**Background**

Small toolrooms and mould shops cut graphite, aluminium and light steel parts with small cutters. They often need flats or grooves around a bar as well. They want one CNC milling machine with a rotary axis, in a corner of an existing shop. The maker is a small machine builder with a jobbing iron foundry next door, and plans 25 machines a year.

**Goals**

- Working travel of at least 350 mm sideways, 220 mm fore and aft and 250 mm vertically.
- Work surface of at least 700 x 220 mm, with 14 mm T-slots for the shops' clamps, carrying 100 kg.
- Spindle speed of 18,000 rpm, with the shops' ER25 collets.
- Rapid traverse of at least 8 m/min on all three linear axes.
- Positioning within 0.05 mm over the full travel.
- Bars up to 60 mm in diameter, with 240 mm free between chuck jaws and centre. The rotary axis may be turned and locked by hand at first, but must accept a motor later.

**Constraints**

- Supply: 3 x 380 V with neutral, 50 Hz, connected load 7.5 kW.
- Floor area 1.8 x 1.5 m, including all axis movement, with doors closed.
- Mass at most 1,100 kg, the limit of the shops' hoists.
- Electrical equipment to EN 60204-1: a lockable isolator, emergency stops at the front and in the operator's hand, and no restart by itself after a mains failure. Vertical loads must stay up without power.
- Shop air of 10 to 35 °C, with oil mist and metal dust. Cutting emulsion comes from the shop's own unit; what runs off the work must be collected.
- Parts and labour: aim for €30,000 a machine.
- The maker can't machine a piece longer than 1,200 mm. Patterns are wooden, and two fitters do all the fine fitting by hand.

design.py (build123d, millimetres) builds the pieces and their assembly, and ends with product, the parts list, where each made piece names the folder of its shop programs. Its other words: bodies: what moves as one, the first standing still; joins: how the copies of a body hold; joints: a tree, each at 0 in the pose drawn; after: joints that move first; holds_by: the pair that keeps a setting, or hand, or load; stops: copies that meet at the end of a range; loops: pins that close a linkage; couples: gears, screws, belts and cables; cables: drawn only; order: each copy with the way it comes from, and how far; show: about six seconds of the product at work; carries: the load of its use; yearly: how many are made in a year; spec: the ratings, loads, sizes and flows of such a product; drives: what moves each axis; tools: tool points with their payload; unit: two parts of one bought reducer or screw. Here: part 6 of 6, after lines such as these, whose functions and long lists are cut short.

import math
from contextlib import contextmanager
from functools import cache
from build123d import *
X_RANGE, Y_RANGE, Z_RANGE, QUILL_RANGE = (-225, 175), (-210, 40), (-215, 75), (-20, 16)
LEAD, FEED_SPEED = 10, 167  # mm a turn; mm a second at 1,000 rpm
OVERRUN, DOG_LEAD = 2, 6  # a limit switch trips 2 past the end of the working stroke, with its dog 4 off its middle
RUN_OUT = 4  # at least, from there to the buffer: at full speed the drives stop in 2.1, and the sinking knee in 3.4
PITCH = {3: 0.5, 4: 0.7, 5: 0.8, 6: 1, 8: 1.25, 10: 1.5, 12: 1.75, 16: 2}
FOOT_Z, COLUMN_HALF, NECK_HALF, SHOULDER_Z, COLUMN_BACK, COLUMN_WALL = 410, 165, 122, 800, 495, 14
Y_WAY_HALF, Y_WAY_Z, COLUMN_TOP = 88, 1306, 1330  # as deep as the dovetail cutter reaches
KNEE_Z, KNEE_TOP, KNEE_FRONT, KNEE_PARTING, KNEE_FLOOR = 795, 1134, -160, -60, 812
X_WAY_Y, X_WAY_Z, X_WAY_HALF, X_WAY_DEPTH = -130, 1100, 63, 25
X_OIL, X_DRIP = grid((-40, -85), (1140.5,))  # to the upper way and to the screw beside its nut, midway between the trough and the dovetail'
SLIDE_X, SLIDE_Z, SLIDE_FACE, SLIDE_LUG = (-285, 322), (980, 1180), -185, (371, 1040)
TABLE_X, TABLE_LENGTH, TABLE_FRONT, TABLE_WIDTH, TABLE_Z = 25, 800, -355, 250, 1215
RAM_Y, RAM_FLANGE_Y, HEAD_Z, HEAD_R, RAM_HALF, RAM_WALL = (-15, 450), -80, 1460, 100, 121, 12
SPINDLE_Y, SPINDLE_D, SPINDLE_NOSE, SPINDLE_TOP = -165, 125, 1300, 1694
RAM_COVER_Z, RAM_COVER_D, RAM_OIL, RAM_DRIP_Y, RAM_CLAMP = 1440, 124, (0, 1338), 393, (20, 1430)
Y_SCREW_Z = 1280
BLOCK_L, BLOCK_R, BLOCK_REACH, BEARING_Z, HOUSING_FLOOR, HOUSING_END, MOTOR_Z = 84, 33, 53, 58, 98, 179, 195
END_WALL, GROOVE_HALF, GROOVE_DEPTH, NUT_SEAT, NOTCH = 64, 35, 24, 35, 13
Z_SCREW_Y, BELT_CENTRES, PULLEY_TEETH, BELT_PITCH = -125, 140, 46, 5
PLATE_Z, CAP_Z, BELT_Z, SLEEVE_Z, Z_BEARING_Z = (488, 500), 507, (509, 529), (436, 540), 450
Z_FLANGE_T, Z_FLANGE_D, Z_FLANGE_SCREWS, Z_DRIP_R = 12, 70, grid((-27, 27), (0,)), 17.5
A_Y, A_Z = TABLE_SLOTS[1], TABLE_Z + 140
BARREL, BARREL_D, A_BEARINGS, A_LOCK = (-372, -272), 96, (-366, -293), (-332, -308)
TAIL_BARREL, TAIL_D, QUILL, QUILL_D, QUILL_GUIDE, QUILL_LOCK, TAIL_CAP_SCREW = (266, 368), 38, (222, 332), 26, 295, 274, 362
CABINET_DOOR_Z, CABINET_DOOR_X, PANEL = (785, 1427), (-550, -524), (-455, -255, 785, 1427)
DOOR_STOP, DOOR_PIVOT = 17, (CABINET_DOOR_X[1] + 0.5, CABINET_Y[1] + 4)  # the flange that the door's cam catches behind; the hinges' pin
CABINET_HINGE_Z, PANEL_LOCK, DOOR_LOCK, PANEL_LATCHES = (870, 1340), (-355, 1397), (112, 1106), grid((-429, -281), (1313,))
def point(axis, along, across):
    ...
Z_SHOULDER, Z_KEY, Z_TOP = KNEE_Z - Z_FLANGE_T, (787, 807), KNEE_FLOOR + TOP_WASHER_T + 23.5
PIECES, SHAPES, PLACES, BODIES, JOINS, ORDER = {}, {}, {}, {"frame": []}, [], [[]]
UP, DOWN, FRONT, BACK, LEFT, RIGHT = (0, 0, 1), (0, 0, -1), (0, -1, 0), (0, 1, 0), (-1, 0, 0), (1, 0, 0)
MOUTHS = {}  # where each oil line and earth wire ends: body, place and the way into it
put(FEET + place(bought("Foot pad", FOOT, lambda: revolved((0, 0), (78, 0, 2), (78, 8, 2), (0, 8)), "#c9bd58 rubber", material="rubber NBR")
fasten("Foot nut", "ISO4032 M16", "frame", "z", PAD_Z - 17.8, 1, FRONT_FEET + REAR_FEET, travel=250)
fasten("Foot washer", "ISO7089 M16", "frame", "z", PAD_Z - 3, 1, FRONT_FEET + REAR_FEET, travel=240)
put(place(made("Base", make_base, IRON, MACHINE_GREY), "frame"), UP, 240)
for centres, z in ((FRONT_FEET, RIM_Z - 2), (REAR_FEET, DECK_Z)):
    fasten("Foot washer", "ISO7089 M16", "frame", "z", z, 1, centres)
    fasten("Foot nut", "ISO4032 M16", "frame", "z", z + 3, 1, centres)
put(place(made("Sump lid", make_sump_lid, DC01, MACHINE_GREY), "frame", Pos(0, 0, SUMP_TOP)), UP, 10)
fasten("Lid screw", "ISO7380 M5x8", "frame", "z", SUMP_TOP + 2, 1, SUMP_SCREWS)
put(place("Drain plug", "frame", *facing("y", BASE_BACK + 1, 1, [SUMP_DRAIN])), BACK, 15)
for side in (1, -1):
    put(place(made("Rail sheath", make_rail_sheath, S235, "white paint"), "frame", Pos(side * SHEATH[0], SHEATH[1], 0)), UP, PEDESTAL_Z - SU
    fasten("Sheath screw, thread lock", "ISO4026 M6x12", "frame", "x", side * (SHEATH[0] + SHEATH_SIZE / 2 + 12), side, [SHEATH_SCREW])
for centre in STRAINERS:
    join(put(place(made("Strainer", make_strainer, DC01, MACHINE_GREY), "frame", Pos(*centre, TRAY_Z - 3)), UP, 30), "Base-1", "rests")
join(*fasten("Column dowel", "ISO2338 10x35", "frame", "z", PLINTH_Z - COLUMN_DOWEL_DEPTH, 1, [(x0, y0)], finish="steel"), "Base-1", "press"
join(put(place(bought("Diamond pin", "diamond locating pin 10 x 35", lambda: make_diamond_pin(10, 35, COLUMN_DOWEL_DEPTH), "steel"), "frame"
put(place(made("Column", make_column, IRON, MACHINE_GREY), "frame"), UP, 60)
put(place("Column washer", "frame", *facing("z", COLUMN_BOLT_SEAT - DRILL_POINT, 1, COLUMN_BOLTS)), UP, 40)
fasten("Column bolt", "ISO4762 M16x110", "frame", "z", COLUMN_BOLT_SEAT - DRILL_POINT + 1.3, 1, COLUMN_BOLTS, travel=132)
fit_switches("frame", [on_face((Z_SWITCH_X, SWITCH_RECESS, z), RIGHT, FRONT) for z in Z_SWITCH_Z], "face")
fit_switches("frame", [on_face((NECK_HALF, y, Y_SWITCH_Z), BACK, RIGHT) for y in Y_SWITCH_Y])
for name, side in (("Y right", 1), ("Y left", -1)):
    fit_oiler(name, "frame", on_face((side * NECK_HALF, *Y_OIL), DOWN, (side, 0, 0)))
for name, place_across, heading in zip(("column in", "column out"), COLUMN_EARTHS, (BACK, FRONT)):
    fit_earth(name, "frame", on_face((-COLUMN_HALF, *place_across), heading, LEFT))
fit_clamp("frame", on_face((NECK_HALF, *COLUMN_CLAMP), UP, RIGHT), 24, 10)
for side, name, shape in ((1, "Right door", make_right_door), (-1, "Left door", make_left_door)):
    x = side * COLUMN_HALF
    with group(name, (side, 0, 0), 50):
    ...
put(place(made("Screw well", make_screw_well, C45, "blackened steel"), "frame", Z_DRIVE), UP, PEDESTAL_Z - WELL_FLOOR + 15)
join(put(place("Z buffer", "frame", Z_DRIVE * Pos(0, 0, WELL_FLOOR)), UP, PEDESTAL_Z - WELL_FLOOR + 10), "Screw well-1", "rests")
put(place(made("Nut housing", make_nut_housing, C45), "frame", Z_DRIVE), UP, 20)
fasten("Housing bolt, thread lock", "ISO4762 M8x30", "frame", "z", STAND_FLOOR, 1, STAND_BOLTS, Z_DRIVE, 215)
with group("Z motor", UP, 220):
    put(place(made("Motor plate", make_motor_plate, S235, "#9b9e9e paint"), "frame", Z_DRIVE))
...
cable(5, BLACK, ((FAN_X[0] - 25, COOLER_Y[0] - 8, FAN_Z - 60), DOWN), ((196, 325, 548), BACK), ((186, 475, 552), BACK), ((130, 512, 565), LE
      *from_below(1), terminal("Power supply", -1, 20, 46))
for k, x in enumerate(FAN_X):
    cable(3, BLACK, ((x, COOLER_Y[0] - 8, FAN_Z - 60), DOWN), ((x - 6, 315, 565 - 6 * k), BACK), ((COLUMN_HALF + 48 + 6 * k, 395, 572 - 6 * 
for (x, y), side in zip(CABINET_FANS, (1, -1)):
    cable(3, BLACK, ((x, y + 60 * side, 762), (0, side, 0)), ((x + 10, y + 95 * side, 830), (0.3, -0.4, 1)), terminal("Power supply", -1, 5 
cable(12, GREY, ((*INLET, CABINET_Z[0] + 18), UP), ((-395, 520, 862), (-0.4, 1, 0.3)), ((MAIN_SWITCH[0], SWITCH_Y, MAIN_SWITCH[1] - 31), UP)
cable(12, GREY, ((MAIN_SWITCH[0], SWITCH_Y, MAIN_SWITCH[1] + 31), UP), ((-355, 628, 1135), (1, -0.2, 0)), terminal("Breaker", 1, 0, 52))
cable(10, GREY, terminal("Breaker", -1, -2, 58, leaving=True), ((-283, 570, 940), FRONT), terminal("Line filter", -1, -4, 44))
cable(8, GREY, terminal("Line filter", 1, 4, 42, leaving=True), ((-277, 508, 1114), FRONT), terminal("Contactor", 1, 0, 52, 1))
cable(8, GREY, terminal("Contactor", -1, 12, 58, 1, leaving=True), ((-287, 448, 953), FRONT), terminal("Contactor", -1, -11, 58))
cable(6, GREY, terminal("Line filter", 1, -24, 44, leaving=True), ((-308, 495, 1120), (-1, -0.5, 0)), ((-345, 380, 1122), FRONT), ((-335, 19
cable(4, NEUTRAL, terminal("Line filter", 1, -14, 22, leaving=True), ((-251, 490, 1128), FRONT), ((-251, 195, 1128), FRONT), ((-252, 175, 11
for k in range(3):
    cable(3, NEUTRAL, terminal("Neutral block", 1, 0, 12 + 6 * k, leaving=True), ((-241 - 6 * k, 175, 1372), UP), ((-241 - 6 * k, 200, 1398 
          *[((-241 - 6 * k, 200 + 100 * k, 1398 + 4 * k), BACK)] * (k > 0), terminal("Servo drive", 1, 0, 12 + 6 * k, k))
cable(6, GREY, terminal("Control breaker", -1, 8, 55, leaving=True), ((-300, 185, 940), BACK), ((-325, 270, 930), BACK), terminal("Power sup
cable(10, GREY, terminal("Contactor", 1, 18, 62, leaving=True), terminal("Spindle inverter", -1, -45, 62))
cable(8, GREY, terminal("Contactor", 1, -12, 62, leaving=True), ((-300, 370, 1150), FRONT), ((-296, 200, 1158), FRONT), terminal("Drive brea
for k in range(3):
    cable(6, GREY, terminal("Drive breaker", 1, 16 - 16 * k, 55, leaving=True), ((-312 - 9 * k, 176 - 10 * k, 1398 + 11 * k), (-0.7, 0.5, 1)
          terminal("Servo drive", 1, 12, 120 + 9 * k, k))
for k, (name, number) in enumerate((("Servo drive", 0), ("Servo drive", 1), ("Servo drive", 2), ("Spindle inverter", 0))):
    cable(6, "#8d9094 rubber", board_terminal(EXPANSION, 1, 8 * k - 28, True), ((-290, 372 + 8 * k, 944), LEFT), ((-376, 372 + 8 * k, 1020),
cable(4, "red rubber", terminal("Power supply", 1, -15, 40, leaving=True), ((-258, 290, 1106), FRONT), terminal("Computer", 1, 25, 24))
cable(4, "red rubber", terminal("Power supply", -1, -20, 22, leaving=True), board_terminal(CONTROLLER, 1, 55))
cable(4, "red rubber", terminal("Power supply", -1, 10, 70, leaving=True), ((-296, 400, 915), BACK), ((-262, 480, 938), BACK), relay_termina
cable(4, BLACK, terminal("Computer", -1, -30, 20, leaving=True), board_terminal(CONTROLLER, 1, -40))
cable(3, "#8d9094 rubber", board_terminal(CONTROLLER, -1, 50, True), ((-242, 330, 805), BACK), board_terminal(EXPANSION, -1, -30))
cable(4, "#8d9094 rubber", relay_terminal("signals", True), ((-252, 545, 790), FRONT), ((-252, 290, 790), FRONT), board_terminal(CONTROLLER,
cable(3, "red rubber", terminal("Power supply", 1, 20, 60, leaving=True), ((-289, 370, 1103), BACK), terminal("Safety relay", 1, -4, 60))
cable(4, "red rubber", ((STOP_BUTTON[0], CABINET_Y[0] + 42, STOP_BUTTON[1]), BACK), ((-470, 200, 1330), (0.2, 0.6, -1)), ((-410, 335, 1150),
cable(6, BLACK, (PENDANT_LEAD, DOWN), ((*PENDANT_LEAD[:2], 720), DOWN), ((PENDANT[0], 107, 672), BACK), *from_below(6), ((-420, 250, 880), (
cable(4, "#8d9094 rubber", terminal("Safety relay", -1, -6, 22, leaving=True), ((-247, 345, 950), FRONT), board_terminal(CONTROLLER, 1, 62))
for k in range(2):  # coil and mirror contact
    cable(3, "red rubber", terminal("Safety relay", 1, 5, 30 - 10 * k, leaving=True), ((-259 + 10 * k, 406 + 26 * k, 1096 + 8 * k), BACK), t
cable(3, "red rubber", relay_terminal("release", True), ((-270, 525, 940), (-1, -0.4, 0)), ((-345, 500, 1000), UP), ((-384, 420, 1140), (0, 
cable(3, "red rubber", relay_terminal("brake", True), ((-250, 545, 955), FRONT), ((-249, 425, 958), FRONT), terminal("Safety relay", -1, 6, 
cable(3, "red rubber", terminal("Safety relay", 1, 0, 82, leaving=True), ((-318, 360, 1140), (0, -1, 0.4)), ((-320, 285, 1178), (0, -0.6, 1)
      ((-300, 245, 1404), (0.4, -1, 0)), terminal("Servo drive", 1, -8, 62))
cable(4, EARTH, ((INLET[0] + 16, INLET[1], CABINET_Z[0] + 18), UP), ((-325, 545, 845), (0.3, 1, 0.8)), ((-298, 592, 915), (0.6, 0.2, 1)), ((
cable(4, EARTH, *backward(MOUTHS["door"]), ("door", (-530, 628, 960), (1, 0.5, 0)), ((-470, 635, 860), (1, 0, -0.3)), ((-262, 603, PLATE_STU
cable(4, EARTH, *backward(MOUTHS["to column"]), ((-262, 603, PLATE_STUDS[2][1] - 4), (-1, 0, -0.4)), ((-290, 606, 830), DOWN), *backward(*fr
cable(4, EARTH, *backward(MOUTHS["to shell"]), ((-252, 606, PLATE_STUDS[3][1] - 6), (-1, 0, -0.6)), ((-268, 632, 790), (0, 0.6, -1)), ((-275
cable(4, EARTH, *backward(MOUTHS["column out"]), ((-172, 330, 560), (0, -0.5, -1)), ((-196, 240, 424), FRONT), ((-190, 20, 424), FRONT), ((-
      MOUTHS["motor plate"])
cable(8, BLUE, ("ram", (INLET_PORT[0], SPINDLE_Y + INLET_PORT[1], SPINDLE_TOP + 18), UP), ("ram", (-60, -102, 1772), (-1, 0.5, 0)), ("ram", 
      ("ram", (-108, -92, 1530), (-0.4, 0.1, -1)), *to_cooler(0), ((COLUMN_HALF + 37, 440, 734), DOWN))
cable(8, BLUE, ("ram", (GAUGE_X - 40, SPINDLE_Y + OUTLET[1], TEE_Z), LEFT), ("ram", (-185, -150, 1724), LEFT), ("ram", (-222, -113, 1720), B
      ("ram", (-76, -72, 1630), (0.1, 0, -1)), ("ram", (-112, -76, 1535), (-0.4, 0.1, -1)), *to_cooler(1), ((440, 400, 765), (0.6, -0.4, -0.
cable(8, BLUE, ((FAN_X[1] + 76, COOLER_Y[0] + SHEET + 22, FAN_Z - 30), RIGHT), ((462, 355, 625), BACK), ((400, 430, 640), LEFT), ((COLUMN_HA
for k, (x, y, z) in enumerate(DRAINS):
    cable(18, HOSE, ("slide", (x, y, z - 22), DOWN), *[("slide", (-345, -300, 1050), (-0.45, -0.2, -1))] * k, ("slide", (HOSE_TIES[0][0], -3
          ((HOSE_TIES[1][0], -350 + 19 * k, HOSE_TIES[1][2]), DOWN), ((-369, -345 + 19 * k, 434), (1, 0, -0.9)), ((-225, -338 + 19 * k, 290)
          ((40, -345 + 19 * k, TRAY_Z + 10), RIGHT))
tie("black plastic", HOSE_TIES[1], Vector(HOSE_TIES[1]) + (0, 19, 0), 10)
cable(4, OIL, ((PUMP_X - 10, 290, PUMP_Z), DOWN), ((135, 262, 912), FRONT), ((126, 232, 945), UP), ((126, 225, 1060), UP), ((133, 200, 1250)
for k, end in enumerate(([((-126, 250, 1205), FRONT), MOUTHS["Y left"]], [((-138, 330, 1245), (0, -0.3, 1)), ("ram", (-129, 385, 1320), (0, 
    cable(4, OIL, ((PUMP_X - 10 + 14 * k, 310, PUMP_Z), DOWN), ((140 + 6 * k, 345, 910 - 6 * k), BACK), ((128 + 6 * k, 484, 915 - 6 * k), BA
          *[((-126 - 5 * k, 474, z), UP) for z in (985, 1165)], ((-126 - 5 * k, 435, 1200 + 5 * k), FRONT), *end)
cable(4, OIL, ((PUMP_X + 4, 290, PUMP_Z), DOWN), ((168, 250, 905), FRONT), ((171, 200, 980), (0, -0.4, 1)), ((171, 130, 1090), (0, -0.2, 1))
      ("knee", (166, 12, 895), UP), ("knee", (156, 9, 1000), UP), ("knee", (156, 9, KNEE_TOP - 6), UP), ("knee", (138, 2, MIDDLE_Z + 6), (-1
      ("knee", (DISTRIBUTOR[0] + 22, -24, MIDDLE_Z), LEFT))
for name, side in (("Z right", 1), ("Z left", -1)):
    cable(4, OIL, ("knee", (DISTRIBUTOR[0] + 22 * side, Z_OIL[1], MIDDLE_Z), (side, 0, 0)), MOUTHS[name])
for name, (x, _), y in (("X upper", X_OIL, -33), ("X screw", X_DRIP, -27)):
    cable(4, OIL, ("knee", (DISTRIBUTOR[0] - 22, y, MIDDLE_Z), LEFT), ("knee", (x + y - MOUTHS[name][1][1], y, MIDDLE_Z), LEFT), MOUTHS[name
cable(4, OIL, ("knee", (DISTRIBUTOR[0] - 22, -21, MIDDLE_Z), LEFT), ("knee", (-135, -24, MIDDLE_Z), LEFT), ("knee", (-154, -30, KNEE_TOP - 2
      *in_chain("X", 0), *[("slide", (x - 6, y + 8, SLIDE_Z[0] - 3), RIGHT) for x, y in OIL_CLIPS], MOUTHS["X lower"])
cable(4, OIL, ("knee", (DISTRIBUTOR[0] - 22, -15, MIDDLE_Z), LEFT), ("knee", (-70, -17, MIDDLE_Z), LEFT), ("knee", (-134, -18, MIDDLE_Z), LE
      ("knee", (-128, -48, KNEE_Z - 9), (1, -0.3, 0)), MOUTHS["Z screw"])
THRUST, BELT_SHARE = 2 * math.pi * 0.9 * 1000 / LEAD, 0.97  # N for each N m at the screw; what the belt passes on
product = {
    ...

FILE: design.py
    "joints": [
        {"name": "Z", "type": "slide", "on": "frame", "moves": "knee", "at": [0, 0, (KNEE_Z + KNEE_TOP) / 2], "axis": UP, "range": Z_RANGE},
        {"name": "X", "type": "slide", "on": "knee", "moves": "slide", "at": [0, X_WAY_Y, X_WAY_Z], "axis": RIGHT, "range": X_RANGE, "after": {"Z": -150}},  # the rotary axis passes under the spindle
        {"name": "Y", "type": "slide", "on": "frame", "moves": "ram", "at": [0, COLUMN_BACK / 2, Y_WAY_Z], "axis": BACK, "range": [Y_RANGE[0] - OVERRUN - RUN_OUT, Y_RANGE[1] + OVERRUN + RUN_OUT]},  # from buffer to buffer
        {"name": "spindle", "type": "hinge", "on": "ram", "moves": "spindle", "at": [0, SPINDLE_Y, HEAD_Z], "axis": DOWN},
        {"name": "A", "type": "hinge", "on": "slide", "moves": "rotary", "at": [sum(BARREL) / 2, A_Y, A_Z], "axis": RIGHT, "holds_by": ["Shaft lock screw-1", "Rotary shaft-1"]},
        {"name": "z nut", "type": "hinge", "on": "frame", "moves": "z nut", "at": [0, Z_SCREW_Y, Z_BEARING_Z + 18], "axis": UP},
        {"name": "z motor", "type": "hinge", "on": "frame", "moves": "z motor", "at": [0, Z_SCREW_Y - BELT_CENTRES, PLATE_Z[0]], "axis": UP},
        {"name": "x screw", "type": "hinge", "on": "slide", "moves": "x screw", "at": [SLIDE_X[1] + BEARING_Z + 11, X_WAY_Y, X_WAY_Z], "axis": RIGHT},
        {"name": "y screw", "type": "hinge", "on": "frame", "moves": "y screw", "at": [0, COLUMN_BACK + BEARING_Z + 11, Y_SCREW_Z], "axis": BACK},
        {"name": "quill", "type": "slide", "on": "slide", "moves": "quill", "at": [QUILL_GUIDE, A_Y, A_Z], "axis": RIGHT, "range": QUILL_RANGE, "holds_by": ["Clamp lever-1", "Quill-1"]},
        {"name": "crank", "type": "hinge", "on": "slide", "moves": "crank", "at": [TAIL_BARREL[1], A_Y, A_Z], "axis": RIGHT},
        {"name": "door", "type": "hinge", "on": "frame", "moves": "door", "at": [*DOOR_PIVOT, DOOR_LOCK[1]], "axis": DOWN, "range": [0, 183], "after": {"door key": 90}, "holds_by": "hand"},
        {"name": "door key", "type": "hinge", "on": "door", "moves": "door key", "at": [CABINET_DOOR_X[0], *DOOR_LOCK], "axis": LEFT, "range": [0, 90], "holds_by": ["Lock barrel-2", "Lock-2"]},
        *CHAIN_JOINTS,
    ],
    "loops": CHAIN_LOOPS,
    "stops": [{"joint": "quill", "at": QUILL_RANGE[0], "between": ["Quill-1", "Guide screw, thread lock-1"]}, {"joint": "quill", "at": QUILL_RANGE[1], "between": ["Live centre-1", "Quill screw-1"]}],
    "couples": [
        {"follows": "x screw", "drive": "X", "ratio": 360 / LEAD, "between": ["X ball screw-1", "Ball nut-1"], "unit": True},
        {"follows": "y screw", "drive": "Y", "ratio": -360 / LEAD, "between": ["Y ball screw-1", "Ball nut-2"], "unit": True},
        {"follows": "z nut", "drive": "Z", "ratio": -360 / LEAD, "between": ["Z ball nut-1", "Z ball screw-1"], "unit": True},
        {"follows": "z motor", "drive": "z nut", "between": ["Motor pulley-1", "Nut pulley-1"], "belt": "Belt-1"},
        {"follows": "quill", "drive": "crank", "ratio": PITCH[10] / 360, "between": ["Quill-1", "Quill screw-1"], "left": True},
    ],
    # The rotary axis has its keyed stub but no motor yet, and is indexed by hand. The Z brake holds 13 N m; the knee with its rated load back-drives with 4.8.
    "drives": [
        {"joint": "Z", "by": ["Servo 1000 W stator-1", "Servo 1000 W rotor-1"], "rated": round(9.5 * BELT_SHARE * THRUST, -2), "peak": round(2.5 * 9.5 * BELT_SHARE * THRUST, -2), "speed": FEED_SPEED, "brake": True},
        {"joint": "X", "by": ["Servo 750 W stator-1", "Servo 750 W rotor-1"], "rated": round(7.1 * THRUST, -2), "peak": round(2.5 * 7.1 * THRUST, -2), "speed": FEED_SPEED},
        {"joint": "Y", "by": ["Servo 750 W stator-2", "Servo 750 W rotor-2"], "rated": round(7.1 * THRUST, -2), "peak": round(2.5 * 7.1 * THRUST, -2), "speed": FEED_SPEED},
        {"joint": "spindle", "by": ["Spindle stator-1", "Spindle rotor-1"], "rated": 2.4, "peak": 3.6, "speed": 18000 * 6},
    ],
    "tools": [{"on": "Collet nut-1", "at": [0, SPINDLE_Y, SPINDLE_NOSE], "payload_kg": 0.5}, {"on": "Table-1", "at": [TABLE_X, A_Y, TABLE_Z], "payload_kg": 100}],
    "cables": CABLES,
    "order": ORDER[0],
    "carries": [{"on": ["Table-1"], "newtons": 1000}],
    "show": [
        {"move": {"Z": -150, "spindle": 360}, "seconds": 0.8},
        {"move": {"Y": -170, "X": 60, "spindle": 720}, "seconds": 0.8},
        {"move": {"Y": A_Y - SPINDLE_Y, "X": 20, "Z": -84, "spindle": 1080}, "seconds": 0.7},
        {"move": {"X": -150, "spindle": 1800}, "seconds": 0.9, "steady": True},
        {"move": {"Z": -110, "A": 120, "spindle": 2160}, "seconds": 0.5},
        {"move": {"Z": -84, "spindle": 2340}, "seconds": 0.3},
        {"move": {"X": 20, "spindle": 3060}, "seconds": 0.9, "steady": True},
        {"move": {"Z": -110, "A": 240, "spindle": 3420}, "seconds": 0.5},
        {"move": {"Z": -84, "spindle": 3600}, "seconds": 0.3},
        {"move": {"X": -150, "spindle": 4320}, "seconds": 0.9, "steady": True},
        {"move": {"X": 0, "Y": 0, "Z": -110, "A": 360, "spindle": 4680}, "seconds": 0.7},
        {"move": {"Z": 0}, "seconds": 0.5},
    ],
    "spec": {
        "grams": 950000,
        "volts": 380, "watts": 7500, "rpm": 18000,
        "flows": [{"of": "oil", "bar": 3, "in": list(Vector(MOUTHS[name][1]) + Vector(MOUTHS[name][2])), "out": list(out), "bore": 2}
                  for name, out in (("Y screw", (0, RAM_DRIP_Y, Y_SCREW_Z + NUT_SEAT + 1)), ("Z screw", (0, Z_SCREW_Y + Z_DRIP_R, Z_SHOULDER + 1)),
                                    ("X upper", point("y", X_WAY_Y + 2, X_OIL)), ("X screw", point("y", X_WAY_Y + 2, X_DRIP)))]
                 + [{"of": "water", "bar": 0, "in": [x, y, z + 8], "out": [x, y, z - 20], "bore": 7} for x, y, z in DRAINS],  # the two drains, which carry cutting emulsion
    },
}
